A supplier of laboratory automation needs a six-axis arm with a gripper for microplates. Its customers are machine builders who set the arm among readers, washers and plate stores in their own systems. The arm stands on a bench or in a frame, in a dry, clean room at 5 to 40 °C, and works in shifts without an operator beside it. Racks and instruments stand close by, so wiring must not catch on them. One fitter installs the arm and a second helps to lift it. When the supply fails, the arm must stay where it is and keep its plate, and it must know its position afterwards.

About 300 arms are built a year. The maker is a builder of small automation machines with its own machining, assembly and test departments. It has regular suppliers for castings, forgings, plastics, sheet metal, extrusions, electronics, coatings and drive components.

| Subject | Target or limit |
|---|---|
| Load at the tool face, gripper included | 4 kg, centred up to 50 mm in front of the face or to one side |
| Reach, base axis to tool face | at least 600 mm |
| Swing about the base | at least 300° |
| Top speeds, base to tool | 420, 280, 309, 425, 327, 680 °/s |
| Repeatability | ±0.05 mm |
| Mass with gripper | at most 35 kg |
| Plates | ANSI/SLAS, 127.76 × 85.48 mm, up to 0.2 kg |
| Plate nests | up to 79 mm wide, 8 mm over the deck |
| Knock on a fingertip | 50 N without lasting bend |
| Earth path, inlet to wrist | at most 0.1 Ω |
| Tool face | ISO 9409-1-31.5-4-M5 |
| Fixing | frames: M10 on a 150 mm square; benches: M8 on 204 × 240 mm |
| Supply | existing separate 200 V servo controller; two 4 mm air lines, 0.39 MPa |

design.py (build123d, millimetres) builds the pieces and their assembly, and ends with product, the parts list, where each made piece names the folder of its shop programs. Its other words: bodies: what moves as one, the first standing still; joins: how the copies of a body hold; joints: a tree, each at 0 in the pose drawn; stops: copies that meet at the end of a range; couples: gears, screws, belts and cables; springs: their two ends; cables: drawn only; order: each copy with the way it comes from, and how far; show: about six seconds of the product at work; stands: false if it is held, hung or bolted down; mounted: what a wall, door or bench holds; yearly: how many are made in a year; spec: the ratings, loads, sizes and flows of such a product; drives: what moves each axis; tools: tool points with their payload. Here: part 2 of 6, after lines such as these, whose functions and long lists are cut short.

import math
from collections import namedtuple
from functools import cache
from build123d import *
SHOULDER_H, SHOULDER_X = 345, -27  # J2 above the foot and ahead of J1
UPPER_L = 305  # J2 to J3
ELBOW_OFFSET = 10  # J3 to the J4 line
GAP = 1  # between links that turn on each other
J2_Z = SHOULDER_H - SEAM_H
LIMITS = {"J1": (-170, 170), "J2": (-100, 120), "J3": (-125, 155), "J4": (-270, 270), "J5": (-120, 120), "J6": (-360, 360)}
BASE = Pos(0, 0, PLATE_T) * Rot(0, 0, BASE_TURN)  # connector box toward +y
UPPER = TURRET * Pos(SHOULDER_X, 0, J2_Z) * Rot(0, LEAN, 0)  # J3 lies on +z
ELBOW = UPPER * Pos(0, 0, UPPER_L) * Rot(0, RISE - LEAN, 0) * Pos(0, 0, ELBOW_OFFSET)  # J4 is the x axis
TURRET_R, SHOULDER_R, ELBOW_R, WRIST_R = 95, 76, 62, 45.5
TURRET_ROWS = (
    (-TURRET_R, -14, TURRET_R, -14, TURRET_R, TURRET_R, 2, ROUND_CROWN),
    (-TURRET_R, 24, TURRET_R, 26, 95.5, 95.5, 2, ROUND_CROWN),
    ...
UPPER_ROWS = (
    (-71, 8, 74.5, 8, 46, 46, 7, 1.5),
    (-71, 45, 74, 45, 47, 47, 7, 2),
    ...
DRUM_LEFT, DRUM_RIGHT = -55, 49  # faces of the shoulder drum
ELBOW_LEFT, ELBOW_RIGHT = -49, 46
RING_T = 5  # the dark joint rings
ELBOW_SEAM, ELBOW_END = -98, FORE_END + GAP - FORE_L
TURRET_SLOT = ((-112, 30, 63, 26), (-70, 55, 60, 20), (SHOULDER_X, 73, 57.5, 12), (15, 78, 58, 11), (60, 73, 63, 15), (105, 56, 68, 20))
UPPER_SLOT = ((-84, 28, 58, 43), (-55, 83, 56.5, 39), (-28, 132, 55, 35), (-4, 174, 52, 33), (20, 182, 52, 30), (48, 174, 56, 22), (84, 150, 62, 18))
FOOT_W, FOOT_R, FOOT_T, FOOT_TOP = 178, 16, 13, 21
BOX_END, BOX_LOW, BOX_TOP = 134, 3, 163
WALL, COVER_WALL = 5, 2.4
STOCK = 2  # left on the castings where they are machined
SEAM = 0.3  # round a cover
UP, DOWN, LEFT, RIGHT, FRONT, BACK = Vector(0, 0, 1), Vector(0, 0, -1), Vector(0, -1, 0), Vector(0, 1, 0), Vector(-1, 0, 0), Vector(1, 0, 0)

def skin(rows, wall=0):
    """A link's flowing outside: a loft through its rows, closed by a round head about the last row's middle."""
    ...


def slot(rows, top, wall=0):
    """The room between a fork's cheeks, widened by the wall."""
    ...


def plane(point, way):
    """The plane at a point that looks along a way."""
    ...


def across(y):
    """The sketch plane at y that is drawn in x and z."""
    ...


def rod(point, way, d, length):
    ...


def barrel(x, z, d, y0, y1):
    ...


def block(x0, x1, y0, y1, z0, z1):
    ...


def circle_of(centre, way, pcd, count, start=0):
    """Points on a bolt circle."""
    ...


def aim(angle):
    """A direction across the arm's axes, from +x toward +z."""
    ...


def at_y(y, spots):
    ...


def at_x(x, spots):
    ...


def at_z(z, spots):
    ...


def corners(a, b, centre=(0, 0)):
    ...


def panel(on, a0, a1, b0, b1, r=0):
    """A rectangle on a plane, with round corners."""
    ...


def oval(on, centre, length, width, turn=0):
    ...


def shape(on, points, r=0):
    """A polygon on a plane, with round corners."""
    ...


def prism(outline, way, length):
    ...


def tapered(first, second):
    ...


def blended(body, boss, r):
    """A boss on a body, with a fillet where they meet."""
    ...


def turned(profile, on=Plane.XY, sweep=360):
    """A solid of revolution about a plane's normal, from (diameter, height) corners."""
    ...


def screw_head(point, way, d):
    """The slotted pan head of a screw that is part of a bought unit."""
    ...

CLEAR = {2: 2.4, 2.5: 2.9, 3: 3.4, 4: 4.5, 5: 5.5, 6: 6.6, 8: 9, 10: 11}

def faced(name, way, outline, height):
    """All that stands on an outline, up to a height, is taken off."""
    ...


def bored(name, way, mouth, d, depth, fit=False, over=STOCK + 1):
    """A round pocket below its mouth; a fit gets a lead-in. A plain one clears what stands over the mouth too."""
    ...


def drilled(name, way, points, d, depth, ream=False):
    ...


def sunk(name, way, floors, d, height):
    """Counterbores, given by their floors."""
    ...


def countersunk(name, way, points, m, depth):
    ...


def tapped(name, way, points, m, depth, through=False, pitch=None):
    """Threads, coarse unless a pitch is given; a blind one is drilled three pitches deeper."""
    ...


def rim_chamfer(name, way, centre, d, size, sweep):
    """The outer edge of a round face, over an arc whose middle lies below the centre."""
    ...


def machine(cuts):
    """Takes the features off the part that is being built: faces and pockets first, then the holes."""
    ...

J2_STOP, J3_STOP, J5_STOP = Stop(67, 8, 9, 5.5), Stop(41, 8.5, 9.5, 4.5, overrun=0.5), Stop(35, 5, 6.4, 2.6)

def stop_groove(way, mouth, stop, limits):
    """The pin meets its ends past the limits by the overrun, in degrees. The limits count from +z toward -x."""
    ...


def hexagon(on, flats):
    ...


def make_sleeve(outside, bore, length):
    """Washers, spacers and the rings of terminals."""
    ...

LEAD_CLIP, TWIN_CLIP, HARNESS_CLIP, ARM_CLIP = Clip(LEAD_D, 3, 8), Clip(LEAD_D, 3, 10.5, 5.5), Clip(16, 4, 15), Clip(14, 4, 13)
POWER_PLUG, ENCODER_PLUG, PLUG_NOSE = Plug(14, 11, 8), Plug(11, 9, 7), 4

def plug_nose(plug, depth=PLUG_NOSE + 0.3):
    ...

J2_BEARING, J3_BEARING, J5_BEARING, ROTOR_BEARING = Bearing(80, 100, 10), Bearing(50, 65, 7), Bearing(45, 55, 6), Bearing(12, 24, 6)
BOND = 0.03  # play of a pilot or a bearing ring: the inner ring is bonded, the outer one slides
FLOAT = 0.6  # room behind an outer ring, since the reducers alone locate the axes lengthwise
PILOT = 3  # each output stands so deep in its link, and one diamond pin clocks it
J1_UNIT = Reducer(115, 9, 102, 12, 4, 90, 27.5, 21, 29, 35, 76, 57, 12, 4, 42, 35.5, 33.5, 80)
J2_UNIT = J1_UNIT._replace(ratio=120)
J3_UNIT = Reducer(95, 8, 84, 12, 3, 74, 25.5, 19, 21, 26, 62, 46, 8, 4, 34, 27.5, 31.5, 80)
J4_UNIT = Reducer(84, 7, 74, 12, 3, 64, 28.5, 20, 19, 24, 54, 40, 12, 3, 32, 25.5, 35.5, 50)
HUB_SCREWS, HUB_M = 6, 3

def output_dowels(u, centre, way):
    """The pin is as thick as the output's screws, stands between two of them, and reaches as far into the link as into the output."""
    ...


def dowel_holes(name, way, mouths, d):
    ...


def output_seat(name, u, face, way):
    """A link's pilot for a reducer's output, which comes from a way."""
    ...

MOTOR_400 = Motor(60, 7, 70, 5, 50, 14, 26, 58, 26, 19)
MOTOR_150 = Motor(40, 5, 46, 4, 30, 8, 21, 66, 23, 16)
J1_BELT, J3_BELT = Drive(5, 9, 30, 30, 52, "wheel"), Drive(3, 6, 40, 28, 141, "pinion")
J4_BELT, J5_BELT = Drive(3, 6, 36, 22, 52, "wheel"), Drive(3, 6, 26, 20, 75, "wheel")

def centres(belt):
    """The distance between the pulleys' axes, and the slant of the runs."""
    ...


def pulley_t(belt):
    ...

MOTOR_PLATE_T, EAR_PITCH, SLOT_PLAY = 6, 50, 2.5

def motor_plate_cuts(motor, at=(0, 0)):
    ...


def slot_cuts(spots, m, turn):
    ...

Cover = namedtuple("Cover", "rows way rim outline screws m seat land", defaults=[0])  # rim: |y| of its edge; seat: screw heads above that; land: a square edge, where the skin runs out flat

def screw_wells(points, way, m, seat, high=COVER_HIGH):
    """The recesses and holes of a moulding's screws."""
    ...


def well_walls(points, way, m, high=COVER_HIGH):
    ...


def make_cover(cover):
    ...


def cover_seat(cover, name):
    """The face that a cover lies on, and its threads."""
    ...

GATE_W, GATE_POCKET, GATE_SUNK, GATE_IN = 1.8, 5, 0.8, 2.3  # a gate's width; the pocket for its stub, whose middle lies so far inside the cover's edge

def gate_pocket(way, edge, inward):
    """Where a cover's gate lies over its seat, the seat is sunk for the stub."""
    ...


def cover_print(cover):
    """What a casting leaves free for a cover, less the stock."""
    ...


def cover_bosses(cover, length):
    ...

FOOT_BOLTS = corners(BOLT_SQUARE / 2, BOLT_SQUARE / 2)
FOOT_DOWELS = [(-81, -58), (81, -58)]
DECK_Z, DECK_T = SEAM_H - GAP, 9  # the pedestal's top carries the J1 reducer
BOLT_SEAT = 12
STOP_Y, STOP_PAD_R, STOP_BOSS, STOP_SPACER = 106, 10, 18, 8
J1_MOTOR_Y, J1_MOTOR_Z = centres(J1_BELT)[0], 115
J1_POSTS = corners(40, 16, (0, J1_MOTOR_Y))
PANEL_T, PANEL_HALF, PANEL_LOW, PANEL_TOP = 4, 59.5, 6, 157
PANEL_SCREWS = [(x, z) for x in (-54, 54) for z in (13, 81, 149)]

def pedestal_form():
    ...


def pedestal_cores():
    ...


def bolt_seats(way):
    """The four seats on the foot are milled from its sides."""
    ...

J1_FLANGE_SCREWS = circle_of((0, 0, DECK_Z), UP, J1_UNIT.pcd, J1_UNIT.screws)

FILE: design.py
PEDESTAL_CUTS = [
    faced("foot", DOWN, panel(Plane.XY, -115, 115, -115, 115), STOCK + 3),
    sunk("ways to the motor's screws", DOWN, at_z(FOOT_TOP + 60, J1_POSTS[:2]), 14, FOOT_TOP + 60),
    sunk("motor posts", DOWN, at_z(J1_MOTOR_Z + MOTOR_PLATE_T, J1_POSTS), 14, STOCK),
    tapped("motor posts", DOWN, at_z(J1_MOTOR_Z + MOTOR_PLATE_T, J1_POSTS), 5, 14),
    drilled("foot bolts", DOWN, at_z(0, FOOT_BOLTS), CLEAR[10], BOLT_SEAT + 8),
    drilled("locating holes", DOWN, at_z(0, FOOT_DOWELS), 6, BOLT_SEAT + 6, ream=True),
    faced("deck", UP, panel(Plane.XY.offset(DECK_Z), -120, 120, -120, 120), STOCK + 3),
    bored("J1 reducer seat", UP, (0, 0, DECK_Z), J1_UNIT.body, 17, fit=True),
    tapped("J1 reducer screws", UP, J1_FLANGE_SCREWS, J1_UNIT.m, DECK_T, through=True),
    tapped("stop bolt", UP, [Vector(0, STOP_Y, DECK_Z)], 8, STOP_BOSS, through=True),
    faced("panel face", RIGHT, panel(across(BOX_END), -90, 90, -20, 190), STOCK + 3),
    tapped("panel screws", RIGHT, at_y(BOX_END, PANEL_SCREWS), 4, 10, through=True),
    *bolt_seats(BACK), *bolt_seats(FRONT),
]


def casting(form, cores):
    with BuildPart() as rough:
        add(form)
        for core in cores:
            add(core, mode=Mode.SUBTRACT)
    return rough.part


def make_pedestal():
    with BuildPart() as pedestal:
        add(casting(pedestal_form(), pedestal_cores()))
        machine(PEDESTAL_CUTS)
    return pedestal.part


HARNESS_POST = (29, HARNESS_CLIP.reach)  # it hangs from the motor's plate and carries the harness's first clip
J1_PLATE_CUTS = [*motor_plate_cuts(MOTOR_400), *slot_cuts([(x, y - J1_MOTOR_Y) for x, y in J1_POSTS], 5, 90),
                 tapped("harness post", UP, at_z(MOTOR_PLATE_T, [(HARNESS_POST[0], J1_MOTOR_Y - HARNESS_POST[1])]), 4, MOTOR_PLATE_T, through=True)]


def j1_plate_outline():
    return shape(Plane.XY, [(-47, -31), (47, -31), (47, 47), (24, 47), (10, 31), (-47, 31)], 8)


def make_j1_motor_plate():
    with BuildPart() as plate:
        extrude(j1_plate_outline(), amount=MOTOR_PLATE_T)
        machine(J1_PLATE_CUTS)
    return plate.part


# The connector panel, drawn as seen from inside: x as on the pedestal, y up, z into the box.
MAIN_AT, MAIN_PITCH, MAIN_CUTOUT = (-26, 58), (32, 83), (35, 65)  # a size 10B rectangular connector
MAIN_SCREWS = corners(MAIN_PITCH[0] / 2, MAIN_PITCH[1] / 2, MAIN_AT)
SOCKET_PLATE_T, SOCKET_PLATE_SCREWS = 3, [(-45.5, 108.5), (-21, 108.5)]  # the main connector and the capped sockets stand on it
USER_AT, USER_SCREWS, USER_CUTOUT = (26, 38), corners(15.5, 15.5, (26, 38)), 30
AIR_AT, CAP_AT, LINK_AT, BULKHEAD_HOLE = [(8, 139), (-18, 139)], [(-8, 117), (-34, 117)], (22, 114), 10.5
BATTERY_AT, BATTERY_SIZE, BOARD_T, BATTERY_LIFT = (23, 81), (60, 36), 1.6, 11
BATTERY_SCREWS, HOLDER_HOLES = corners(19, 14), [(-23.25, 6), (23.25, -6)]  # the board stands on end
EARTH_AT = [(0, 24), (-19, 100)]  # one screw for the main connector's earth, one for the harness's
ON_PANEL = BASE * across(BOX_END + PANEL_T).location
PANEL_THREADS = [
    tapped("main connector and earth", UP, at_z(PANEL_T, MAIN_SCREWS + EARTH_AT), 4, PANEL_T, through=True),
    tapped("user connector, plate and board", UP, at_z(PANEL_T, USER_SCREWS + SOCKET_PLATE_SCREWS + [(BATTERY_AT[0] - y, BATTERY_AT[1] + x) for x, y in BATTERY_SCREWS]), 3, PANEL_T, through=True),
]


def panel_blank():
    with BuildSketch() as blank:
        add(panel(Plane.XY, -PANEL_HALF, PANEL_HALF, PANEL_LOW, PANEL_TOP, 6))
        with Locations(MAIN_AT):
            RectangleRounded(*MAIN_CUTOUT, 2, mode=Mode.SUBTRACT)
        with Locations(USER_AT):
            Circle(USER_CUTOUT / 2, mode=Mode.SUBTRACT)
        with Locations(*AIR_AT, *CAP_AT, LINK_AT):
            Circle(BULKHEAD_HOLE / 2, mode=Mode.SUBTRACT)
        with Locations(*PANEL_SCREWS):
            Circle(CLEAR[4] / 2, mode=Mode.SUBTRACT)
    return blank.sketch.face()


def make_connector_panel():
    with BuildPart() as sheet:
        extrude(panel_blank(), amount=PANEL_T)
        machine(PANEL_THREADS)
    return sheet.part


def socket_plate_blank():
    with BuildSketch() as blank:
        add(shape(Plane.XY, [(-49.5, 9), (3, 9), (3, 129), (-42, 129), (-49.5, 119)], 3))
        with Locations(MAIN_AT):
            RectangleRounded(*MAIN_CUTOUT, 2, mode=Mode.SUBTRACT)
        for d, spots in ((BULKHEAD_HOLE, CAP_AT), (CLEAR[4], MAIN_SCREWS), (CLEAR[3], SOCKET_PLATE_SCREWS)):
            with Locations(*spots):
                Circle(d / 2, mode=Mode.SUBTRACT)
    return blank.sketch.face()


def make_socket_plate():
    with BuildPart() as sheet:
        extrude(socket_plate_blank(), amount=SOCKET_PLATE_T)
    return sheet.part


# Connectors and fittings stand on z = 0 and look up.
MAIN_FLANGE_T, MAIN_HALF, USER_FLANGE_T = 4, 36.5, 3


def make_main_connector():
    with BuildPart() as socket:
        extrude(panel(Plane.XY, -21.5, 21.5, -46.5, 46.5, 4), amount=MAIN_FLANGE_T)
        extrude(panel(Plane.XY, -21, 21, -MAIN_HALF, MAIN_HALF, 4), amount=28)
        extrude(panel(Plane.XY, -16.5, 16.5, -31.5, 31.5, 3), amount=-12)
        with GridLocations(*MAIN_PITCH, 2, 2):
            Hole(CLEAR[4] / 2)
    return socket.part


def make_main_connector_cap():
    """The black lid and its locking lever."""
    with BuildPart() as cap:
        extrude(panel(Plane.XY.offset(28), -22, 22, -MAIN_HALF, MAIN_HALF, 5), amount=16)
        chamfer(cap.faces().sort_by(Axis.Z)[-1].edges(), 3)
        for end in (-1, 1):
            extrude(shape(across(end * (MAIN_HALF + 0.5)), [(-12, 22), (10, 22), (14, 40), (32, 44), (32, 54), (-4, 50)], 3), amount=0.5, both=True)
        extrude(panel(across(0), 24, 33, 43, 55, 3), amount=MAIN_HALF + 1, both=True)
        add([rod((0, end * (MAIN_HALF + 1), 26), RIGHT * end, 6, 1.5) for end in (-1, 1)])  # the lever's pivots
    return cap.part


def make_user_connector():
    with BuildPart() as socket:
        extrude(panel(Plane.XY, -20, 20, -20, 20, 4), amount=USER_FLANGE_T)
        add(turned([(0, -12), (29, -12), (29, 3), (33, 3), (33, 16), (37, 17), (37, 34), (33, 35), (33, 42), (35, 43), (35, 52), (30, 54), (30, 62), (0, 62)]))
        with BuildSketch(Plane.XY.offset(43)):
            with PolarLocations(17.3, 6):
                Rectangle(2, 2.4)
        extrude(amount=9)  # ribs on the back nut
        extrude(panel(Plane.XY.offset(58), -8, 8, -20, 20, 4), amount=10)  # the cable clamp, parted at its two screws
        add([block(-0.6, 0.6, end * 9, end * 21, 62, 69) for end in (-1, 1)], mode=Mode.SUBTRACT)
        add([screw_head((side * 8, y, 63), BACK * side, 6) for side in (-1, 1) for y in (-13, 13)])
        with GridLocations(31, 31, 2, 2):
            Hole(CLEAR[3] / 2)
    return socket.part


def make_air_fitting():
    with BuildPart() as fitting:
        extrude(hexagon(Plane.XY, 14), amount=18)
        add([rod((0, 0, 0), DOWN, 10, 14), rod((0, 0, 0), UP, 18, 1.2)])
        Hole(2)
    return fitting.part


def make_capped_socket():
    with BuildPart() as socket:
        add(turned([(0, -12), (10, -12), (10, 0), (19, 0), (19, 4), (16, 4), (16, 13), (13, 16), (0, 16)]))
        extrude(oval(Plane.XY, (0, 0), 26, 6, 60), amount=4)
        add([screw_head(p, UP, 4) for p in circle_of((0, 0, 4), UP, 20.6, 2, 60)])
    return socket.part


def make_link_plug():
    with BuildPart() as plug:
        add(turned([(0, -12), (10, -12), (10, 0), (20, 0), (20, 12), (0, 12)]))
        extrude(shape(Plane.YZ, [(10, 11), (10, 26), (-8, 42), (-24, 24), (-10, 11)], 2), amount=9, both=True)
        add([screw_head((side * 9, y, z), BACK * side, 4) for side in (-1, 1) for y, z in ((5.5, 24), (-7.5, 36.5), (-18.5, 24))])  # the hood's screws
        add(turned([(LINK_D, 0), (8, 0), (7, 4), (LINK_D, 4)], plane((9, -10, 28), BACK)))  # the lead's boot
    return plug.part


LINK_D, FERRITE_L = 3.5, 30


def make_ferrite():
    with BuildPart() as ferrite:
        extrude(panel(Plane.XY, -8, 8, -8, 8, 3), amount=FERRITE_L / 2, both=True)
        chamfer(ferrite.edges().filter_by(Plane.XY), 2)
        Hole(LINK_D / 2)
        add([block(side * 7, side * 8.8, -2.5, 2.5, z - 2, z + 2) for side in (-1, 1) for z in (-7, 7)])  # latches and hinges
    return ferrite.part


def make_board(size, holes):
    with BuildPart() as board:
        with BuildSketch():
            Rectangle(*size)
            for d, spots in holes.items():
                with Locations(*spots):
                    Circle(d / 2, mode=Mode.SUBTRACT)
        extrude(amount=BOARD_T)
    return board.part


def make_battery_board():
    return make_board(BATTERY_SIZE, {3.2: BATTERY_SCREWS, 2.6: HOLDER_HOLES})


# ---------------------------------------------------------------- turret and J2
J2 = (SHOULDER_X, J2_Z)
SPLIT_Y, SPLIT_Z = 48, 19  # the right cheek comes off here
J1_OUT_Z, HUB_T = J1_UNIT.top - GAP, 11  # the reducers' output faces are screwed to webs of this thickness
J2_SEAT = -45  # the reducer's flange in the drum
J2_OUT_Y = J2_SEAT - J2_UNIT.top
J2_RING_Y = DRUM_RIGHT + RING_T
J2_BEARING_Y = J2_RING_Y + 3
PAD_Y, PAD_Z, PAD_SIZE, PAD_PITCH = 101, 30, (41, 19), 22
CHEEK_SCREWS, CHEEK_SEAT, CHEEK_DOWELS = [(-72, 30), (-72, 46), (72, 30), (72, 56)], 55, [(-58, 28), (58, 28)]
LUG_R, LUG_HALF = 114, 8
FLOOR_Z, FLOOR_HIGH, FLOOR_SCREWS = 73, 5, corners(33.5, 32.5, (-3, 0))
TURRET_EARTH = Vector(-42, 0, FLOOR_Z - 3)
# The harness climbs the right cheek on a slant, through a clip, and takes a slack turn round J2 under the long cover.
CLIMB_FROM, J2_LOOP_R, TURRET_CLIP_Y, TURRET_CLIP_UP = Vector(0, 0, 54), 48, 76, 45
TO_J2 = Vector(J2[0], 0, J2[1]) - CLIMB_FROM
CLIMB = math.degrees(math.atan2(TO_J2.Z, TO_J2.X) + math.asin(J2_LOOP_R / TO_J2.length))  # it touches the loop
TURRET_CLIP_AT = CLIMB_FROM + aim(CLIMB) * TURRET_CLIP_UP + aim(CLIMB - 90) * HARNESS_CLIP.reach + RIGHT * TURRET_CLIP_Y
J1_TUBE_SCREWS = circle_of((0, 0, J1_OUT_Z + HUB_T), UP, 37, 2)


def short_outline(on, inset):
    return panel(on, SHOULDER_X - 71 + inset, SHOULDER_X + 65 - inset, 123 + inset, 300, 40 - inset)


def long_outline(on, inset):
    """It is notched round the pad; its seat runs out at the cheek's lower edge."""
    x, top, low = PAD_SIZE[0] / 2 + 2.5 + inset, PAD_Z + PAD_SIZE[1] / 2 + 2.5 + inset, SPLIT_Z + 0.6 + inset if inset >= 0 else -10
    with BuildSketch(on) as outline:
        Polygon((-120, low), (-x, low), (-x, top), (x, top), (x, low), (120, low), (120, 300), (-120, 300), align=None)
        fillet([v for v in outline.vertices() if abs(v.Y - top) < 0.01], 11 + inset)
    return outline.sketch.face()


SHORT_COVER = Cover(TURRET_ROWS, LEFT, 87, short_outline, ((SHOULDER_X - 9, J2_Z + 54), (SHOULDER_X - 55, J2_Z - 19), (SHOULDER_X + 52, J2_Z - 19)), 4, 4)
LONG_COVER = Cover(TURRET_ROWS, RIGHT, 79, long_outline, ((-59, 226), (-67, 104), (42, 165), (-40, 31), (40, 31)), 4, 4, 0.7)
LONG_GATE, FLOOR_GATE = Vector(44, LONG_COVER.rim, SPLIT_Z + 0.6), Vector(-3, 39, FLOOR_Z)


def floor_outline(z, inset):
    return shape(Plane.XY.offset(z), [(-53 + inset, 0), (-41 + inset, inset - 39), (35 - inset, inset - 39), (46 - inset, 0), (35 - inset, 39 - inset), (-41 + inset, 39 - inset)], max(7 - inset, 2))


def pad(way):
    """A bare oval boss for accessories."""
    near, far = (oval(across(way.Y * y), (0, PAD_Z), PAD_SIZE[0] + grow, PAD_SIZE[1] + grow) for y, grow in ((74, 1.5), (PAD_Y + STOCK, 0)))
    return tapered(near, far)


def pad_cuts(way):
    return [faced("pad", way, oval(across(way.Y * PAD_Y), (0, PAD_Z), PAD_SIZE[0] + 24, PAD_SIZE[1] + 24), STOCK + 1),
            tapped("pad threads", way, at_y(way.Y * PAD_Y, [(-PAD_PITCH / 2, PAD_Z), (PAD_PITCH / 2, PAD_Z)]), 8, 10)]


def lug():
    """It meets the stop bolt two degrees beyond each end of J1's travel."""
    side = lambda y, d: shape(across(y), [(-91, d - 8), (d - LUG_R, d - 8), (d - LUG_R, 13 - d), (d - 104, 19 - d), (-91, 30 - d)], 2).outer_wire()
    return Solid.make_loft([side(-LUG_HALF, 0.8), side(0, 0), side(LUG_HALF, 0.8)], ruled=True)


@cache
def turret_slot():
    stock = [barrel(*J2, 164, DRUM_LEFT - GAP + STOCK, -80), barrel(*J2, 164, J2_RING_Y + GAP - STOCK, 80), prism(floor_outline(50, -3), UP, FLOOR_Z + STOCK - 50)]
    return slot(TURRET_SLOT, 300).cut(*stock)

@cache
def turret_room():
    """The hollow of the turret and its cheek."""
    with BuildPart() as room:
        add(skin(TURRET_ROWS, WALL))
        extrude((skin(TURRET_ROWS, WALL) & panel(across(LONG_COVER.rim - 3), -120, 120, 0, 105)).face(), amount=STOCK + 3.5, dir=RIGHT)  # no feather edge at the cover's seat
        add(slot(TURRET_SLOT, 300, WALL), mode=Mode.SUBTRACT)
        add([block(-110, 110, -110, 110, -20, SPLIT_Z + STOCK), block(-110, 110, SPLIT_Y - 4, 110, 0, SPLIT_Z + 11)], mode=Mode.SUBTRACT)
        add([turned([(0, 10), (166, 10), (166, SPLIT_Z + STOCK), (72, J1_OUT_Z + HUB_T + STOCK), (0, J1_OUT_Z + HUB_T + STOCK)]), prism(floor_outline(FLOOR_Z - 8, -4), UP, 20)], mode=Mode.SUBTRACT)
        add([barrel(*J2, 150, -52, DRUM_LEFT - GAP - J2_STOP.depth - WALL), barrel(*J2, 126, -52, J2_OUT_Y - 6), barrel(*J2, 72, -52, J2_OUT_Y - HUB_T - STOCK), barrel(*J2, 112, 52, J2_BEARING_Y + J2_BEARING.width + 4)], mode=Mode.SUBTRACT)
        add([barrel(x, z, 14, SPLIT_Y - 18, 75) for x, z in CHEEK_SCREWS] + [barrel(x, z, 10, SPLIT_Y - 11, SPLIT_Y + 11) for x, z in CHEEK_DOWELS], mode=Mode.SUBTRACT)
        add(cover_bosses(SHORT_COVER, 20) + cover_bosses(LONG_COVER, 19) + [rod(TURRET_CLIP_AT + RIGHT * STOCK, LEFT, 11, 20)], mode=Mode.SUBTRACT)
        add([prism(oval(across(way.Y * y), (0, PAD_Z), 37, 15), way, 30) for way, y in ((LEFT, 84), (RIGHT, 72))], mode=Mode.SUBTRACT)
    return room.part


@cache
def turret_form():
    return blended(blended(skin(TURRET_ROWS), pad(LEFT), 2), lug(), 3)


@cache
def turret_cores():
    # The floor carries the arm's overturning moment: it is 11 thick at the wall and thickens to 17 toward the hub
    pilot, face = J1_UNIT.out - 2 * STOCK, J1_OUT_Z - STOCK
    under = turned([(0, -20), (178, -20), (178, 7), (172, 10), (130, 10), (120, 13.5), (89, 13.5), (89, face - PILOT), (pilot, face - PILOT), (pilot, face), (23, face), (23, 40), (0, 40)])
    face = -50 - J2_OUT_Y - STOCK
    recess = turned([(0, 0), (110, 0), (110, face - PILOT), (pilot, face - PILOT), (pilot, face), (34, face), (34, 32), (0, 32)], plane((J2[0], -50, J2[1]), LEFT))
    return [block(-130, 130, SPLIT_Y + STOCK, 130, SPLIT_Z + STOCK, 300), block(-130, 130, -130, 130, -30, -STOCK), turret_slot(), turret_room(), cover_print(SHORT_COVER),
            under, recess, rod((0, 0, 55), UP, 68, 30)]


J1_OUTPUT_SCREWS = circle_of((0, 0, J1_OUT_Z + HUB_T), UP, J1_UNIT.out_pcd, J1_UNIT.out_screws)
J2_OUTPUT_SCREWS = circle_of((J2[0], J2_OUT_Y - HUB_T, J2[1]), LEFT, J2_UNIT.out_pcd, J2_UNIT.out_screws)
J1_OUTPUT_DOWELS, J2_OUTPUT_DOWELS = output_dowels(J1_UNIT, (0, 0, J1_OUT_Z), UP), output_dowels(J2_UNIT, (J2[0], J2_OUT_Y, J2[1]), LEFT)
J1_TUBE_D = 27
TURRET_CUTS = [
    faced("rim", DOWN, panel(Plane.XY, -140, 120, -120, 120), STOCK + 3),
    bored("room for J1", DOWN, (0, 0, 13), J1_UNIT.body + 3, J1_OUT_Z - PILOT - 13),
    output_seat("J1", J1_UNIT, (0, 0, J1_OUT_Z), DOWN),
    dowel_holes("J1 dowel", DOWN, J1_OUTPUT_DOWELS, J1_UNIT.out_m),
    bored("shaft relief", DOWN, (0, 0, J1_OUT_Z), J1_UNIT.shaft + 3, 2),
    bored("tube hole", DOWN, (0, 0, J1_OUT_Z), J1_TUBE_D + 0.2, HUB_T + STOCK + 1),
    drilled("J1 output screws", DOWN, [p - UP * HUB_T for p in J1_OUTPUT_SCREWS], CLEAR[4], HUB_T + STOCK),
    faced("cheek face", RIGHT, panel(across(SPLIT_Y), -115, 115, SPLIT_Z, 120), 50),
    bored("inner face", RIGHT, (J2[0], DRUM_LEFT - GAP, J2[1]), 166, 0),
    bored("room for J2", RIGHT, (J2[0], DRUM_LEFT - GAP, J2[1]), 114, DRUM_LEFT - GAP - J2_OUT_Y - PILOT),
    output_seat("J2", J2_UNIT, (J2[0], J2_OUT_Y, J2[1]), RIGHT),
    stop_groove(RIGHT, (J2[0], DRUM_LEFT - GAP, J2[1]), J2_STOP, LIMITS["J2"]),
    dowel_holes("J2 dowel", RIGHT, J2_OUTPUT_DOWELS, J2_UNIT.out_m),
    tapped("cheek screws", RIGHT, at_y(SPLIT_Y, CHEEK_SCREWS), 5, 11),
    drilled("cheek dowels", RIGHT, at_y(SPLIT_Y, CHEEK_DOWELS), 4, 6, ream=True),
    *cover_seat(SHORT_COVER, "cover"), *pad_cuts(LEFT),
    bored("screw face", LEFT, (J2[0], J2_OUT_Y - HUB_T, J2[1]), 76, 0),
    bored("shaft relief", LEFT, (J2[0], J2_OUT_Y - HUB_T, J2[1]), J2_UNIT.shaft + 3, HUB_T + 1),
    drilled("J2 output screws", LEFT, J2_OUTPUT_SCREWS, CLEAR[4], HUB_T),
    faced("floor cover seat", UP, floor_outline(FLOOR_Z, -SEAM), 12), gate_pocket(UP, FLOOR_GATE, LEFT),
    bored("screw face", UP, (0, 0, J1_OUT_Z + HUB_T), 66, 0),
    tapped("floor cover screws", UP, at_z(FLOOR_Z, FLOOR_SCREWS), 3, 8, through=True),
    faced("earth tag", UP, oval(Plane.XY.offset(TURRET_EARTH.Z), (TURRET_EARTH.X + 7, 0), 25, 14), FLOOR_Z - TURRET_EARTH.Z),
    tapped("earth screw", UP, [TURRET_EARTH], 4, 10, through=True),
    tapped("tube screws", UP, J1_TUBE_SCREWS, 3, 6),
]


def make_turret():
    with BuildPart() as turret:
        add(casting(turret_form(), turret_cores()))
        machine(TURRET_CUTS)
    return turret.part


@cache
def turret_cheek_form():
    return blended(skin(TURRET_ROWS), pad(RIGHT), 2) & block(-130, 130, SPLIT_Y - 10, 130, SPLIT_Z - STOCK, 300)


@cache
def turret_cheek_cores():
    return [block(-130, 130, 0, SPLIT_Y - STOCK, -10, 300), cover_print(LONG_COVER), turret_slot(), turret_room(),
            barrel(*J2, J2_BEARING.outside - 10, 50, 76)]


TURRET_CHEEK_CUTS = [
    faced("joint face", LEFT, panel(across(SPLIT_Y), -115, 115, -10, 120), STOCK + 1),
    faced("lower edge", DOWN, panel(Plane.XY.offset(SPLIT_Z + SEAM), -115, 115, 20, 130), STOCK + 3),
    bored("inner face", LEFT, (J2[0], J2_RING_Y + GAP, J2[1]), 166, 0),
    bored("bearing seat", LEFT, (J2[0], J2_RING_Y + GAP, J2[1]), J2_BEARING.outside + BOND, J2_BEARING_Y + J2_BEARING.width + FLOAT - J2_RING_Y - GAP, fit=True),
    bored("shoulder", LEFT, (J2[0], J2_BEARING_Y + J2_BEARING.width + FLOAT, J2[1]), J2_BEARING.outside - 6, 5),
    drilled("dowels", LEFT, at_y(SPLIT_Y, CHEEK_DOWELS), 4, 7, ream=True),
    *cover_seat(LONG_COVER, "cover"), *pad_cuts(RIGHT),
    faced("room for the cover's gate", RIGHT, oval(across(LONG_COVER.rim - GATE_SUNK), (LONG_GATE.X, LONG_GATE.Z - 2), 11, 7, 90), GATE_SUNK),
    sunk("clip", RIGHT, [TURRET_CLIP_AT], 12, STOCK), tapped("clip", RIGHT, [TURRET_CLIP_AT], 4, 8),
    sunk("cheek screws", RIGHT, at_y(CHEEK_SEAT, CHEEK_SCREWS), 10, 22),
    drilled("cheek screws", RIGHT, at_y(CHEEK_SEAT, CHEEK_SCREWS), CLEAR[5], CHEEK_SEAT - SPLIT_Y),
]


def make_turret_cheek():
    with BuildPart() as cheek:
        add(casting(turret_cheek_form(), turret_cheek_cores()))
        machine(TURRET_CHEEK_CUTS)
    return cheek.part


def make_short_shoulder_cover():
    return make_cover(SHORT_COVER)


def make_long_shoulder_cover():
    return make_cover(LONG_COVER)


LID_SEAT = 2  # screw heads above the rim of a flat lid


def floor_cover_outside():
    return Solid.make_loft([floor_outline(FLOOR_Z + z, inset).outer_wire() for z, inset in ((0, 0), (FLOOR_HIGH - 2.5, 0.3), (FLOOR_HIGH, 2.8))], ruled=True).cut(
        *screw_wells(at_z(FLOOR_Z, FLOOR_SCREWS), UP, 3, LID_SEAT, 10))


def floor_cover_inside():
    return tapered(floor_outline(FLOOR_Z - 1, COVER_WALL), floor_outline(FLOOR_Z + FLOOR_HIGH - COVER_WALL, COVER_WALL + 0.3)).cut(*well_walls(at_z(FLOOR_Z, FLOOR_SCREWS), UP, 3, 10))


def make_floor_cover():
    with BuildPart() as lid:
        add(floor_cover_outside())
        add(floor_cover_inside(), mode=Mode.SUBTRACT)
    return lid.part


# The tube that keeps the harness off J1's spinning bore
J1_TUBE = [(23, -82), (J1_TUBE_D, -82), (J1_TUBE_D, 0), (46, 0), (46, 3), (26, 3), (23, 1.5)]
J1_TUBE_CUTS = [drilled("screws", UP, circle_of((0, 0, 3), UP, 37, 2), CLEAR[3], 3)]


def make_j1_cable_tube():
    with BuildPart() as tube:
        add(turned(J1_TUBE))
        machine(J1_TUBE_CUTS)
    return tube.part


# The dark rings: each closes a drum and is the journal of its support bearing. The drum's face is z = 0.
def ring_profile(r, pilot, bearing, bore, lip=0):
    """Both mouths of the bore are eased for the harness. A lip narrows the outer one."""
    start, seat = RING_T + 3, bearing.bore - BOND
    end, mouth = start + bearing.width, lip or bore
    step = [(lip, end - LIP_T + 0.5), (lip + 1, end - LIP_T), (bore, end - LIP_T)] * bool(lip)
    return [(bore + 4, 0), (pilot - 8, 0), (pilot - 8, -3), (pilot - 1.05, -3), (pilot - 0.05, -2.5), (pilot - 0.05, 0), (2 * r - 1, 0), (2 * r - 1, RING_T), (bearing.bore + 4, RING_T),
            (bearing.bore + 4, start), (seat, start), (seat, end - 0.5), (seat - 1, end), (mouth + 2, end), (mouth, end - 1), *step, (bore, 2)]


J2_PILOT, J2_RING_PCD, J3_PILOT, J3_RING_PCD = 120, 134, 96, 108
# A bridge on the shoulder ring's lip carries the clip that grips the harness on the upper arm's side of J2
LIP_D, LIP_T, BRIDGE_T, BRIDGE_SIZE, SHOULDER_CLIP_X, SHOULDER_CLIP_Z = 60, 5, 4, (12, 68), 18, -4
BRIDGE_HOLES, BRIDGE_LIFT = [(0, -29), (0, 29)], RING_T + 3 + J2_BEARING.width
BRIDGE_CLIP_AT = Vector(0, HARNESS_CLIP.reach - SHOULDER_CLIP_Z, BRIDGE_T)
BRIDGE_THREADS = [tapped("clip", UP, [BRIDGE_CLIP_AT], HARNESS_CLIP.m, BRIDGE_T, through=True)]
# The harness leaves J3's axis on a rising line, and a clip on a boss holds it there.
# A driver reaches the clip's screw through a hole in the ring and one in the arm's cheek, which line up in the pose as drawn.
HINGE = (0, -ELBOW_OFFSET)  # J3 in the elbow's own frame
ELBOW_RISE, ELBOW_CLIP_R, ELBOW_CLIP_Y, ACCESS_D = 40, 39, 15, 8


def on_rise(r, y, aside=0):
    return (Pos(0, y, HINGE[1]) * Rot(0, ELBOW_RISE, 0) * Pos(-r, 0, aside)).position


ELBOW_CLIP_AT = on_rise(ELBOW_CLIP_R, ELBOW_CLIP_Y, ARM_CLIP.reach)
SHOULDER_RING, ELBOW_RING = ring_profile(SHOULDER_R, J2_PILOT, J2_BEARING, 72, LIP_D), ring_profile(ELBOW_R, J3_PILOT, J3_BEARING, 43)
SHOULDER_RING_CUTS = [countersunk("screws", UP, circle_of((0, 0, RING_T), UP, J2_RING_PCD, 6, 30), 4, RING_T),
                      tapped("bridge screws", UP, at_z(BRIDGE_LIFT, [(SHOULDER_CLIP_X + x, y) for x, y in BRIDGE_HOLES]), 3, LIP_T, through=True)]
ELBOW_RING_CUTS = [countersunk("screws", UP, circle_of((0, 0, RING_T), UP, J3_RING_PCD, 6, 30), 3, RING_T),
                   tapped("stop screw", UP, [Vector(-J3_STOP.r, 0, RING_T)], 5, RING_T, through=True),
                   drilled("way to the clip's screw", UP, [Vector(ELBOW_CLIP_AT.X, HINGE[1] - ELBOW_CLIP_AT.Z, RING_T)], ACCESS_D, RING_T + 3)]


def plate_blank(size, r, holes):
    with BuildSketch() as blank:
        RectangleRounded(*size, r)
        with Locations(*holes):
            Circle(CLEAR[3] / 2, mode=Mode.SUBTRACT)
    return blank.sketch.face()


def bridge_blank():
    return plate_blank(BRIDGE_SIZE, 5, BRIDGE_HOLES)


def make_harness_bridge():
    with BuildPart() as bridge:
        extrude(bridge_blank(), amount=BRIDGE_T)
        machine(BRIDGE_THREADS)
    return bridge.part


def make_shoulder_ring():
    with BuildPart() as ring:
        add(turned(SHOULDER_RING))
        machine(SHOULDER_RING_CUTS)
    return ring.part


def make_elbow_ring():
    with BuildPart() as ring:
        add(turned(ELBOW_RING))
        machine(ELBOW_RING_CUTS)
    return ring.part


# J2's motor is built into the drum. Its pieces are drawn along z, which is the upper arm's y.
STATOR_D, STATOR_Y, STACK, WINDING, WINDING_D, ROTOR_BORE, AIR_D = 85, -9.5, 13, 5.5, 77, 51, 63
STATOR_SHOULDER = 82  # the potted windings stand 2.5 clear of the casting, the shield and the reducer
J2_INPUT_Y = J2_SEAT + J2_UNIT.low
SHIELD_Y, SHIELD_T, SHIELD_PCD = 14, 6, 100
BRAKE_Y, BRAKE_D, BRAKE_T, BRAKE_PCD, BRAKE_BORE = SHIELD_Y + SHIELD_T, 56, 18, 48, 10
ENCODER_Y, ENCODER_D, ENCODER_T, ENCODER_PCD, ENCODER_BORE = BRAKE_Y + BRAKE_T, 36, 11, 29, 8
ROTOR_BEARING_Y, CARRIER_Y = SHIELD_Y - 3, J2_INPUT_Y + 16
ROTOR_SHAFT = [(0, J2_INPUT_Y), (J2_UNIT.hub + 0.03, J2_INPUT_Y), (J2_UNIT.hub + 0.03, J2_INPUT_Y - 3), (55, J2_INPUT_Y - 3), (55, STATOR_Y), (ROTOR_BORE - 0.04, STATOR_Y),
               (ROTOR_BORE - 0.04, CARRIER_Y - 0.5), (ROTOR_BORE - 1, CARRIER_Y), (15, CARRIER_Y), (15, ROTOR_BEARING_Y), (ROTOR_BEARING.bore - BOND, ROTOR_BEARING_Y),
               (ROTOR_BEARING.bore - BOND, BRAKE_Y - 2), (BRAKE_BORE - 0.03, BRAKE_Y - 2), (BRAKE_BORE - 0.03, ENCODER_Y - 1), (ENCODER_BORE - 0.03, ENCODER_Y - 1),
               (ENCODER_BORE - 0.03, ENCODER_Y + 6.5), (ENCODER_BORE - 1, ENCODER_Y + 7), (0, ENCODER_Y + 7)]
ROTOR_SHAFT_CUTS = [drilled("screws", UP, circle_of((0, 0, CARRIER_Y), UP, J2_UNIT.hub_pcd, HUB_SCREWS), CLEAR[3], CARRIER_Y - J2_INPUT_Y),
                    faced("flat for the brake's hub", BACK, panel(Plane.YZ.offset(BRAKE_BORE / 2 - 0.8), -15, 15, BRAKE_Y, ENCODER_Y + 8), 1)]
# The shield centres the brake in a rim, and the brake the encoder
ROTOR_SEAT, ROTOR_SEAT_END, RIM_H = ROTOR_BEARING.outside + BOND, ROTOR_BEARING_Y + ROTOR_BEARING.width + FLOAT, 2
END_SHIELD = [(BRAKE_D + 4, BRAKE_Y + RIM_H), (BRAKE_D + 1, BRAKE_Y + RIM_H), (BRAKE_D + BOND, BRAKE_Y + RIM_H - 0.5), (BRAKE_D + BOND, BRAKE_Y), (21, BRAKE_Y),
              (21, ROTOR_SEAT_END), (ROTOR_SEAT, ROTOR_SEAT_END), (ROTOR_SEAT, ROTOR_BEARING_Y + 0.5), (ROTOR_BEARING.outside + 1, ROTOR_BEARING_Y),
              (STATOR_D - 1, ROTOR_BEARING_Y), (STATOR_D, ROTOR_BEARING_Y + 0.5), (STATOR_D, SHIELD_Y), (110, SHIELD_Y), (110, BRAKE_Y), (BRAKE_D + 4, BRAKE_Y)]
STATOR_LEAD, SOCKET_STUB, SOCKET_H, SOCKET_FLANGE_T, SOCKET_EARS = (0, 36), 8, 7, 2, [(-11, 0), (11, 0)]
SOCKET_SCREWS = [Vector(*STATOR_LEAD, BRAKE_Y) + ear for ear in at_z(0, SOCKET_EARS)]
J2_POWER_SOCKET, J2_ENCODER_SOCKET = Pos(*STATOR_LEAD, BRAKE_Y + SOCKET_H) * Rot(0, 0, 180), Pos(0, 4, ENCODER_Y + ENCODER_T + 2) * Rot(0, 0, 180)
END_SHIELD_CUTS = [drilled("screws", UP, circle_of((0, 0, BRAKE_Y), UP, SHIELD_PCD, 4, 45), CLEAR[4], SHIELD_T),
                   drilled("power socket", UP, at_z(BRAKE_Y, [STATOR_LEAD]), SOCKET_STUB + 0.2, SHIELD_T + 3),
                   tapped("socket screws", UP, SOCKET_SCREWS, 2.5, SHIELD_T + 3, through=True),
                   tapped("brake screws", UP, circle_of((0, 0, BRAKE_Y), UP, BRAKE_PCD, 3), 3, SHIELD_T + 3, through=True)]


def make_j2_rotor_shaft():
    with BuildPart() as shaft:
        add(turned(ROTOR_SHAFT))
        machine(ROTOR_SHAFT_CUTS)
    return shaft.part


def make_j2_end_shield():
    with BuildPart() as shield:
        add(turned(END_SHIELD))
        machine(END_SHIELD_CUTS)
    return shield.part


def make_j2_stator():
    top = STATOR_Y + STACK
    with BuildPart() as stator:
        add(turned([(AIR_D, STATOR_Y), (65, STATOR_Y), (65, STATOR_Y - WINDING), (WINDING_D, STATOR_Y - WINDING), (WINDING_D, STATOR_Y), (STATOR_D, STATOR_Y), (STATOR_D, top),
                    (WINDING_D, top), (WINDING_D, top + WINDING - 0.5), (65, top + WINDING - 0.5), (65, top), (AIR_D, top)]))
    return stator.part


def make_j2_brake():
    with BuildPart() as brake:
        add(turned([(18, BRAKE_Y), (BRAKE_D, BRAKE_Y), (BRAKE_D, ENCODER_Y), (12, ENCODER_Y), (12, BRAKE_Y + 9.3), (18, BRAKE_Y + 9.3), (18, BRAKE_Y + 5.2), (44, BRAKE_Y + 5.2),
                    (44, BRAKE_Y + 1.5), (18, BRAKE_Y + 1.5)]))
        add(Pos(0, 0, ENCODER_Y) * make_sleeve(ENCODER_D + 4, ENCODER_D + BOND, RIM_H))
        with PolarLocations(BRAKE_PCD / 2, 3):
            Hole(1.6)
        with Locations((0, 0, ENCODER_Y)):
            with PolarLocations(ENCODER_PCD / 2, 2, start_angle=90):
                Hole(1.25, 6)
    return brake.part


def make_j2_brake_disc():
    with BuildPart() as disc:
        add(turned([(BRAKE_BORE, BRAKE_Y + 1.6), (43, BRAKE_Y + 1.6), (43, BRAKE_Y + 5.1), (17, BRAKE_Y + 5.1), (17, BRAKE_Y + 9), (BRAKE_BORE, BRAKE_Y + 9)]))
        add(block(BRAKE_BORE / 2 - 0.77, 6, -3.5, 3.5, BRAKE_Y + 1.6, BRAKE_Y + 9))
    return disc.part


def make_j2_encoder():
    with BuildPart() as reader:
        add(turned([(23, ENCODER_Y), (ENCODER_D, ENCODER_Y), (ENCODER_D, ENCODER_Y + ENCODER_T), (0, ENCODER_Y + ENCODER_T), (0, ENCODER_Y + 7.5), (23, ENCODER_Y + 7.5)]))
        with PolarLocations(ENCODER_PCD / 2, 2, start_angle=90):
            Hole(CLEAR[2.5] / 2)
        add(J2_ENCODER_SOCKET * block(-6, 6, -5, 5, -2, 0))
        add(J2_ENCODER_SOCKET * plug_nose(ENCODER_PLUG), mode=Mode.SUBTRACT)
    return reader.part


def make_power_socket():
    """The stator's leads reach it through its stub, the brake's at its side. Its face is z = 0."""
    with BuildPart() as socket:
        extrude(panel(Plane.XY, -8, 8, -5.5, 5.5, 1), amount=-SOCKET_H)
        extrude(oval(Plane.XY.offset(-SOCKET_H), (0, 0), 29, 8), amount=SOCKET_FLANGE_T)
        add(rod((0, 0, -SOCKET_H), DOWN, SOCKET_STUB, SHIELD_T))
        with Locations(*SOCKET_EARS):
            Hole(CLEAR[2.5] / 2)
        add(plug_nose(POWER_PLUG), mode=Mode.SUBTRACT)
    return socket.part


# ---------------------------------------------------------------- upper arm and J3
J3 = (0, UPPER_L)
ARM_SPLIT_Y, ARM_SPLIT_Z = 42, 90  # its right cheek comes off here
ARM_SCREWS, ARM_SEAT, ARM_DOWELS = [(60.5, 159), (60, 112), (-28, 112)], 49, [(44, 101), (-10, 101)]
J3_SEAT = -28
J3_OUT_Y, J3_RING_Y = J3_SEAT + J3_UNIT.top, ELBOW_RIGHT + RING_T
J3_BEARING_Y, J3_PULLEY_Y = J3_RING_Y + 3, J3_SEAT - J3_UNIT.low - pulley_t(J3_BELT) / 2
J3_TOWARDS = -80.3  # where its motor lies, from the arm's x toward z
J3_MOTOR = tuple(j + centres(J3_BELT)[0] * f(math.radians(J3_TOWARDS)) for j, f in zip(J3, (math.cos, math.sin)))
J3_MOTOR_Y = -45
J3_PLATE_Y, J3_SCREW_Y, J3_SLOT_W = J3_MOTOR_Y - MOTOR_PLATE_T, -56.5, 6.2
J3_POCKET_D, J3_POCKET_Y = 34, J3_PULLEY_Y - pulley_t(J3_BELT) / 2 - 1  # milled round the motor's pulley
J3_PLATE_HOLES = [(-27, 12), (-6, 23.5)]  # from the motor's axis; their screws stand in slots beside the belt, under the left cover
J3_EARS = [(J3_MOTOR[0] + x, J3_MOTOR[1] + z) for x, z in J3_PLATE_HOLES]
HATCH_X, HATCH_HIGH, HATCH_HALF, HATCH_Z = 68, 6, 36, (14, 104)
HATCH_SCREWS = corners(30.5, 39.5, (0, sum(HATCH_Z) / 2))
HATCH_GATE = Vector(HATCH_X, 0, HATCH_Z[0])
ARM_PAD_X, ARM_PAD_Z = 74, 118
# Under the right cover the harness crosses the cheek on a slant: past the in-line plugs and the earth screw, through a clip, and into a slack loop round J3.
SLANT_FROM, SLANT, J3_LOOP_R, J3_LOOP_LOW, ARM_CLIP_Y = Vector(-8, 0, 152), 65, 35, 243, 66
BANK_AT, BANK_Y, BANK_R = 38, 69.5, 7.5  # the plugs hang in a ring on their leads, a finger's length from the clip


def on_slant(along, y, aside=0):
    return SLANT_FROM + aim(SLANT) * along + aim(SLANT - 90) * aside + RIGHT * y


ARM_CLIP_AT, ARM_EARTH = on_slant(79, ARM_CLIP_Y, ARM_CLIP.reach), on_slant(BANK_AT - 2, ARM_CLIP_Y, -20)
ARM_ACCESS = (UPPER.inverse() * ELBOW * Pos(ELBOW_CLIP_AT + RIGHT * (J3_RING_Y + GAP + J3_STOP.depth - ELBOW_CLIP_Y))).position


def elbow_cover_outline(on, inset):
    with BuildSketch(on) as outline:
        with BuildLine():
            ThreePointArc((-75, 163 + inset), (0, 150 + inset), (85, 174 + inset))
            Polyline((85, 174 + inset), (85, 400), (-75, 400), (-75, 163 + inset))
        make_face()
    return outline.sketch.face()


ELBOW_COVER_SCREWS = ((-50, 298), (50, 298), (-36, 161), (58, 175))
LEFT_ELBOW_COVER = Cover(UPPER_ROWS, LEFT, 72, elbow_cover_outline, ELBOW_COVER_SCREWS, 4, 4)
RIGHT_ELBOW_COVER = LEFT_ELBOW_COVER._replace(way=RIGHT)


def hatch_outline(x, inset):
    return panel(Plane.YZ.offset(x), inset - HATCH_HALF, HATCH_HALF - inset, HATCH_Z[0] + inset, HATCH_Z[1] - inset, max(5.5 - inset, 2))


@cache
def arm_slot():
    stock = [barrel(*J3, 136, ELBOW_LEFT - GAP + STOCK, -70), barrel(*J3, 136, J3_RING_Y + GAP - STOCK, 70), barrel(*J3, 98, J3_SEAT + STOCK, -60)]
    return slot(UPPER_SLOT, 400).cut(*stock)


DRUM_CAST = 59  # the drum's half width as cast, wide enough for the blend to the arm to run out
J2_RING_SCREWS = circle_of((0, DRUM_RIGHT, 0), RIGHT, J2_RING_PCD, 6, 30)
SHIELD_SCREWS = circle_of((0, SHIELD_Y, 0), RIGHT, SHIELD_PCD, 4, 45)


@cache
def arm_room():
    """The hollow of the upper arm and its cheek."""
    with BuildPart() as room:
        add(skin(UPPER_ROWS, WALL))
        add(slot(UPPER_SLOT, 400, WALL), mode=Mode.SUBTRACT)
        add(barrel(0, 0, 2 * (SHOULDER_R - WALL), DRUM_LEFT + 6, DRUM_RIGHT - 5))
        add([barrel(0, 0, 128, -60, J2_SEAT + 9), barrel(0, 0, 100, -60, SHIELD_Y + STOCK), block(HATCH_X - 7, 90, -39, 39, HATCH_Z[0] - 3, ARM_PAD_Z + 8)], mode=Mode.SUBTRACT)
        add([barrel(p.X, p.Z, 11, -40, SHIELD_Y + STOCK) for p in SHIELD_SCREWS] + [barrel(p.X, p.Z, 11, DRUM_RIGHT - 15, 55) for p in J2_RING_SCREWS], mode=Mode.SUBTRACT)
        add([barrel(*J3, 98, -50, -57.5), barrel(*J3, 77, 50, J3_BEARING_Y + J3_BEARING.width + 4), block(-70, 80, -57.5, J3_PLATE_Y - 2, 124, 185)], mode=Mode.SUBTRACT)
        add([barrel(x, z, 11, J3_SCREW_Y - STOCK, J3_PLATE_Y + STOCK) for x, z in J3_EARS], mode=Mode.SUBTRACT)
        add([barrel(0, J2_STOP.r, 17, -60, -34), barrel(*J3, 102, 50, J3_RING_Y + GAP + J3_STOP.depth + WALL)], mode=Mode.SUBTRACT)
        add([barrel(x, z, 12.5, ARM_SPLIT_Y - 18, 85) for x, z in ARM_SCREWS] + [barrel(x, z, 11, ARM_SPLIT_Y - 11, 70) for x, z in ARM_DOWELS], mode=Mode.SUBTRACT)
        add([barrel(-28, 112, 20, ARM_SPLIT_Y - 4, 70), block(-70, 80, ARM_SPLIT_Y - 8, 70, ARM_SPLIT_Z - 6, ARM_SPLIT_Z + 8)], mode=Mode.SUBTRACT)
        add(cover_bosses(LEFT_ELBOW_COVER, 16) + cover_bosses(RIGHT_ELBOW_COVER, 16) + [rod(p + RIGHT * STOCK, LEFT, 11, 17) for p in (ARM_CLIP_AT, ARM_EARTH)], mode=Mode.SUBTRACT)
        add(barrel(*J3_MOTOR, J3_POCKET_D - 2 * STOCK, J3_POCKET_Y + STOCK, J3_PLATE_Y))
    return room.part


@cache
def upper_arm_form():
    near, far = (oval(Plane.YZ.offset(x), (0, ARM_PAD_Z), 43 + grow, 17 + grow) for x, grow in ((68, 1), (ARM_PAD_X + STOCK, 0)))
    return blended(blended(skin(UPPER_ROWS), barrel(0, 0, 2 * SHOULDER_R, -DRUM_CAST, DRUM_CAST), 4), tapered(near, far), 1.5)


@cache
def upper_arm_cores():
    left = plane((0, 0, 0), RIGHT)
    bore = turned([(0, -60), (114, -60), (114, J2_SEAT - STOCK), (86, J2_SEAT - STOCK), (86, -19), (78, -19), (78, STATOR_Y + STOCK), (81, STATOR_Y + STOCK), (81, 30), (116, 30), (116, 60), (0, 60)], left)
    return [block(-100, 100, ARM_SPLIT_Y + STOCK, 110, ARM_SPLIT_Z + STOCK, 400), arm_slot(), arm_room(), cover_print(LEFT_ELBOW_COVER), bore,
            barrel(*J3, J3_UNIT.body - 2 * STOCK, -20, -65), prism(panel(Plane.YZ.offset(58), -26, 26, HATCH_Z[0] + 10, HATCH_Z[1] - 10, 8), BACK, 24)]


J2_FLANGE_SCREWS = circle_of((0, J2_SEAT, 0), LEFT, J2_UNIT.pcd, J2_UNIT.screws)
J3_FLANGE_SCREWS = circle_of((0, J3_SEAT, UPPER_L), RIGHT, J3_UNIT.pcd, J3_UNIT.screws)
J2_STOP_AT, J2_STOP_SUNK = Vector(0, DRUM_LEFT, J2_STOP.r), 14

def ring_face(y, outside, inside):
    with BuildSketch(across(y)) as outline:
        with Locations(J3):
            Circle(outside / 2)
            Circle(inside / 2, mode=Mode.SUBTRACT)
    return outline.sketch.face()


UPPER_ARM_CUTS = [
    bored("drum face", LEFT, (0, DRUM_LEFT, 0), 2 * SHOULDER_R + 3, 0, over=DRUM_CAST + DRUM_LEFT + 2),
    bored("J2 flange face", LEFT, (0, DRUM_LEFT, 0), J2_UNIT.flange + 3, J2_SEAT - DRUM_LEFT),
    bored("J2 reducer seat", LEFT, (0, J2_SEAT, 0), J2_UNIT.body, J2_UNIT.depth + 0.5, fit=True),
    tapped("J2 reducer screws", LEFT, J2_FLANGE_SCREWS, J2_UNIT.m, 9, through=True),
    drilled("stop pin", LEFT, [J2_STOP_AT], J2_STOP.d, J2_STOP_SUNK, ream=True),
    *cover_seat(LEFT_ELBOW_COVER, "cover"),
    sunk("J3 plate screws", LEFT, at_y(J3_SCREW_Y, J3_EARS), 13.5, STOCK),
    *[faced("slot", LEFT, oval(across(J3_PLATE_Y + STOCK), spot, J3_SLOT_W + SLOT_PLAY, J3_SLOT_W, J3_TOWARDS), J3_PLATE_Y + 2 * STOCK - J3_SCREW_Y) for spot in J3_EARS],
    faced("cheek face", RIGHT, panel(across(ARM_SPLIT_Y), -90, 100, ARM_SPLIT_Z, 235), 20),
    bored("drum face", RIGHT, (0, DRUM_RIGHT, 0), 2 * SHOULDER_R + 6, 0, over=DRUM_CAST - DRUM_RIGHT + 2),
    *[rim_chamfer("drum's rim", way, (0, y, 0), 2 * SHOULDER_R, 0.5, sweep) for way, y, sweep in ((LEFT, DRUM_LEFT, 360), (RIGHT, DRUM_RIGHT, 250))],
    bored("ring pilot", RIGHT, (0, DRUM_RIGHT, 0), J2_PILOT, 6, fit=True),
    bored("shield face", RIGHT, (0, SHIELD_Y, 0), 114, 0),
    bored("stator seat", RIGHT, (0, SHIELD_Y, 0), STATOR_D + 0.05, SHIELD_Y - STATOR_Y, fit=True),
    bored("stator shoulder", RIGHT, (0, STATOR_Y, 0), STATOR_SHOULDER, 10),
    bored("J3 flange face", RIGHT, (0, J3_SEAT, UPPER_L), 104, 0),
    faced("inner face", RIGHT, ring_face(ELBOW_LEFT - GAP, 144, 101), STOCK + 1),
    bored("J3 reducer seat", RIGHT, (0, J3_SEAT, UPPER_L), J3_UNIT.body, 30, fit=True),
    bored("room for the motor's pulley", RIGHT, *at_y(J3_PLATE_Y, [J3_MOTOR]), J3_POCKET_D, J3_PLATE_Y - J3_POCKET_Y, over=0.5),
    sunk("motor pads", RIGHT, at_y(J3_PLATE_Y, J3_EARS), 11.5, STOCK),
    tapped("ring screws", RIGHT, J2_RING_SCREWS, 4, 8),
    tapped("shield screws", RIGHT, SHIELD_SCREWS, 4, 8),
    tapped("J3 reducer screws", RIGHT, J3_FLANGE_SCREWS, J3_UNIT.m, 9),
    tapped("cheek screws", RIGHT, at_y(ARM_SPLIT_Y, ARM_SCREWS), 5, 11),
    drilled("cheek dowels", RIGHT, at_y(ARM_SPLIT_Y, ARM_DOWELS), 4, 6, ream=True),
    faced("hatch seat", BACK, hatch_outline(HATCH_X, -SEAM), 10), gate_pocket(BACK, HATCH_GATE, UP),
    faced("pad", BACK, oval(Plane.YZ.offset(ARM_PAD_X), (0, ARM_PAD_Z), 66, 40), STOCK + 1),
    tapped("hatch screws", BACK, at_x(HATCH_X, HATCH_SCREWS), 3, 7, through=True),
    tapped("pad threads", BACK, at_x(ARM_PAD_X, [(-12.5, ARM_PAD_Z), (12.5, ARM_PAD_Z)]), 4, 7),
]


def make_upper_arm():
    with BuildPart() as arm:
        add(casting(upper_arm_form(), upper_arm_cores()))
        machine(UPPER_ARM_CUTS)
    return arm.part


# The plate of the J3 motor; its y is the arm's -z
J3_PLATE_CUTS = [*motor_plate_cuts(MOTOR_150), tapped("clamp screws", UP, at_z(MOTOR_PLATE_T, [(x, -z) for x, z in J3_PLATE_HOLES]), 5, MOTOR_PLATE_T, through=True)]


def j3_plate_outline():
    side = MOTOR_150.square / 2
    return shape(Plane.XY, [(side, side), (-side, side), (-33, -8), (-33, -16), (-10, -29), (-2, -29), (side, -side)], 4)


def make_j3_motor_plate():
    with BuildPart() as plate:
        extrude(j3_plate_outline(), amount=MOTOR_PLATE_T, dir=UP)
        machine(J3_PLATE_CUTS)
    return plate.part


@cache
def arm_cheek_form():
    return skin(UPPER_ROWS) & block(-100, 100, ARM_SPLIT_Y - 10, 110, ARM_SPLIT_Z - STOCK, 400)


@cache
def arm_cheek_cores():
    return [block(-100, 100, 0, ARM_SPLIT_Y - STOCK, 0, 400), cover_print(RIGHT_ELBOW_COVER), arm_slot(), arm_room(),
            barrel(*J3, J3_BEARING.outside - 8, 45, 70)]


ARM_CHEEK_CUTS = [
    faced("joint face", LEFT, panel(across(ARM_SPLIT_Y), -90, 100, 60, 235), STOCK + 1),
    faced("lower edge", LEFT, panel(across(62), -90, 100, 60, ARM_SPLIT_Z + SEAM), 23),
    bored("inner face", LEFT, (0, J3_RING_Y + GAP, UPPER_L), 140, 0),
    bored("bearing seat", LEFT, (0, J3_RING_Y + GAP, UPPER_L), J3_BEARING.outside + BOND, J3_BEARING_Y + J3_BEARING.width + FLOAT - J3_RING_Y - GAP, fit=True),
    bored("shoulder", LEFT, (0, J3_BEARING_Y + J3_BEARING.width + FLOAT, UPPER_L), J3_BEARING.outside - 4, 5),
    stop_groove(LEFT, (0, J3_RING_Y + GAP, UPPER_L), J3_STOP, LIMITS["J3"]),
    drilled("way to the elbow's clip", LEFT, [ARM_ACCESS], ACCESS_D, 9),
    drilled("dowels", LEFT, at_y(ARM_SPLIT_Y, ARM_DOWELS), 4, 7, ream=True),
    *cover_seat(RIGHT_ELBOW_COVER, "cover"),
    sunk("clip and earth", RIGHT, [ARM_CLIP_AT, ARM_EARTH], 12, STOCK), tapped("clip and earth", RIGHT, [ARM_CLIP_AT, ARM_EARTH], 4, 8),
    sunk("cheek screws", RIGHT, at_y(ARM_SEAT, ARM_SCREWS), 9.5, 30),
    drilled("cheek screws", RIGHT, at_y(ARM_SEAT, ARM_SCREWS), CLEAR[5], ARM_SEAT - ARM_SPLIT_Y),
]


def make_upper_arm_cheek():
    with BuildPart() as cheek:
        add(casting(arm_cheek_form(), arm_cheek_cores()))
        machine(ARM_CHEEK_CUTS)
    return cheek.part


def make_left_elbow_cover():
    return make_cover(LEFT_ELBOW_COVER)


def make_right_elbow_cover():
    return make_cover(RIGHT_ELBOW_COVER)


def hatch_outside():
    return Solid.make_loft([hatch_outline(HATCH_X + x, inset).outer_wire() for x, inset in ((0, 0), (HATCH_HIGH - 1, 0.2), (HATCH_HIGH, 1.4))], ruled=True).cut(
        *screw_wells(at_x(HATCH_X, HATCH_SCREWS), BACK, 3, LID_SEAT, 10))


def hatch_inside():
    return tapered(hatch_outline(HATCH_X - 1, COVER_WALL), hatch_outline(HATCH_X + HATCH_HIGH - COVER_WALL, COVER_WALL + 0.2)).cut(*well_walls(at_x(HATCH_X, HATCH_SCREWS), BACK, 3, 10))


def make_hatch():
    with BuildPart() as lid:
        add(hatch_outside())
        add(hatch_inside(), mode=Mode.SUBTRACT)
    return lid.part


# ---------------------------------------------------------------- elbow housing and J4
NECK_WALL = 4.5
NECK_SCREWS, NECK_SEAT = corners(40, 33), ELBOW_SEAM - 26  # a long key reaches each past the forearm's underside as J4 is turned
NECK_DOWELS = [(41.5, -21), (-41.5, 22)]
J4_SEAT = ELBOW_END - GAP + J4_UNIT.top
J4_PULLEY_X = J4_SEAT + J4_UNIT.low + pulley_t(J4_BELT) / 2
J4_TOWARDS = -66  # where its motor lies, from y toward z
J4_MOTOR = tuple(centres(J4_BELT)[0] * f(math.radians(J4_TOWARDS)) for f in (math.cos, math.sin))
J4_MOTOR_X = -103
J4_POSTS = [(-15, -44), (-15, -28), (-28, -20)]  # low beside the motor, where a bit ratchet reaches their screws through the motor hatch
TOP_PAD_X, TOP_PAD_Z = -41, 56
J3_RING_SCREWS = circle_of((0, ELBOW_RIGHT, HINGE[1]), RIGHT, J3_RING_PCD, 6, 30)
J3_OUTPUT_SCREWS = circle_of((0, J3_OUT_Y + HUB_T, HINGE[1]), RIGHT, J3_UNIT.out_pcd, J3_UNIT.out_screws)
J3_OUTPUT_DOWELS = output_dowels(J3_UNIT, (0, J3_OUT_Y, HINGE[1]), RIGHT)
ELBOW_EARTH_ANGLE = 157.5  # between two of the output's screws, and within a driver's reach through the ring
ELBOW_EARTH = Vector(0, J3_OUT_Y + HUB_T, HINGE[1]) + aim(ELBOW_EARTH_ANGLE) * 18.5
# Two hatches lie flush in the sloping underside: the neck's shows the J4 belt, the housing's opens on its motor
COVER_PLATE_T = 1.5
Belly = namedtuple("Belly", "way seat size holes")


def belly(near, far, x, size, holes):
    slope = (far[2] - near[2]) / (near[0] - far[0])
    way = Vector(-slope, 0, -1).normalized()
    return Belly(way, plane(Vector(x, 0, near[2] + (near[0] - x) * slope) - way * COVER_PLATE_T, way), size, holes)
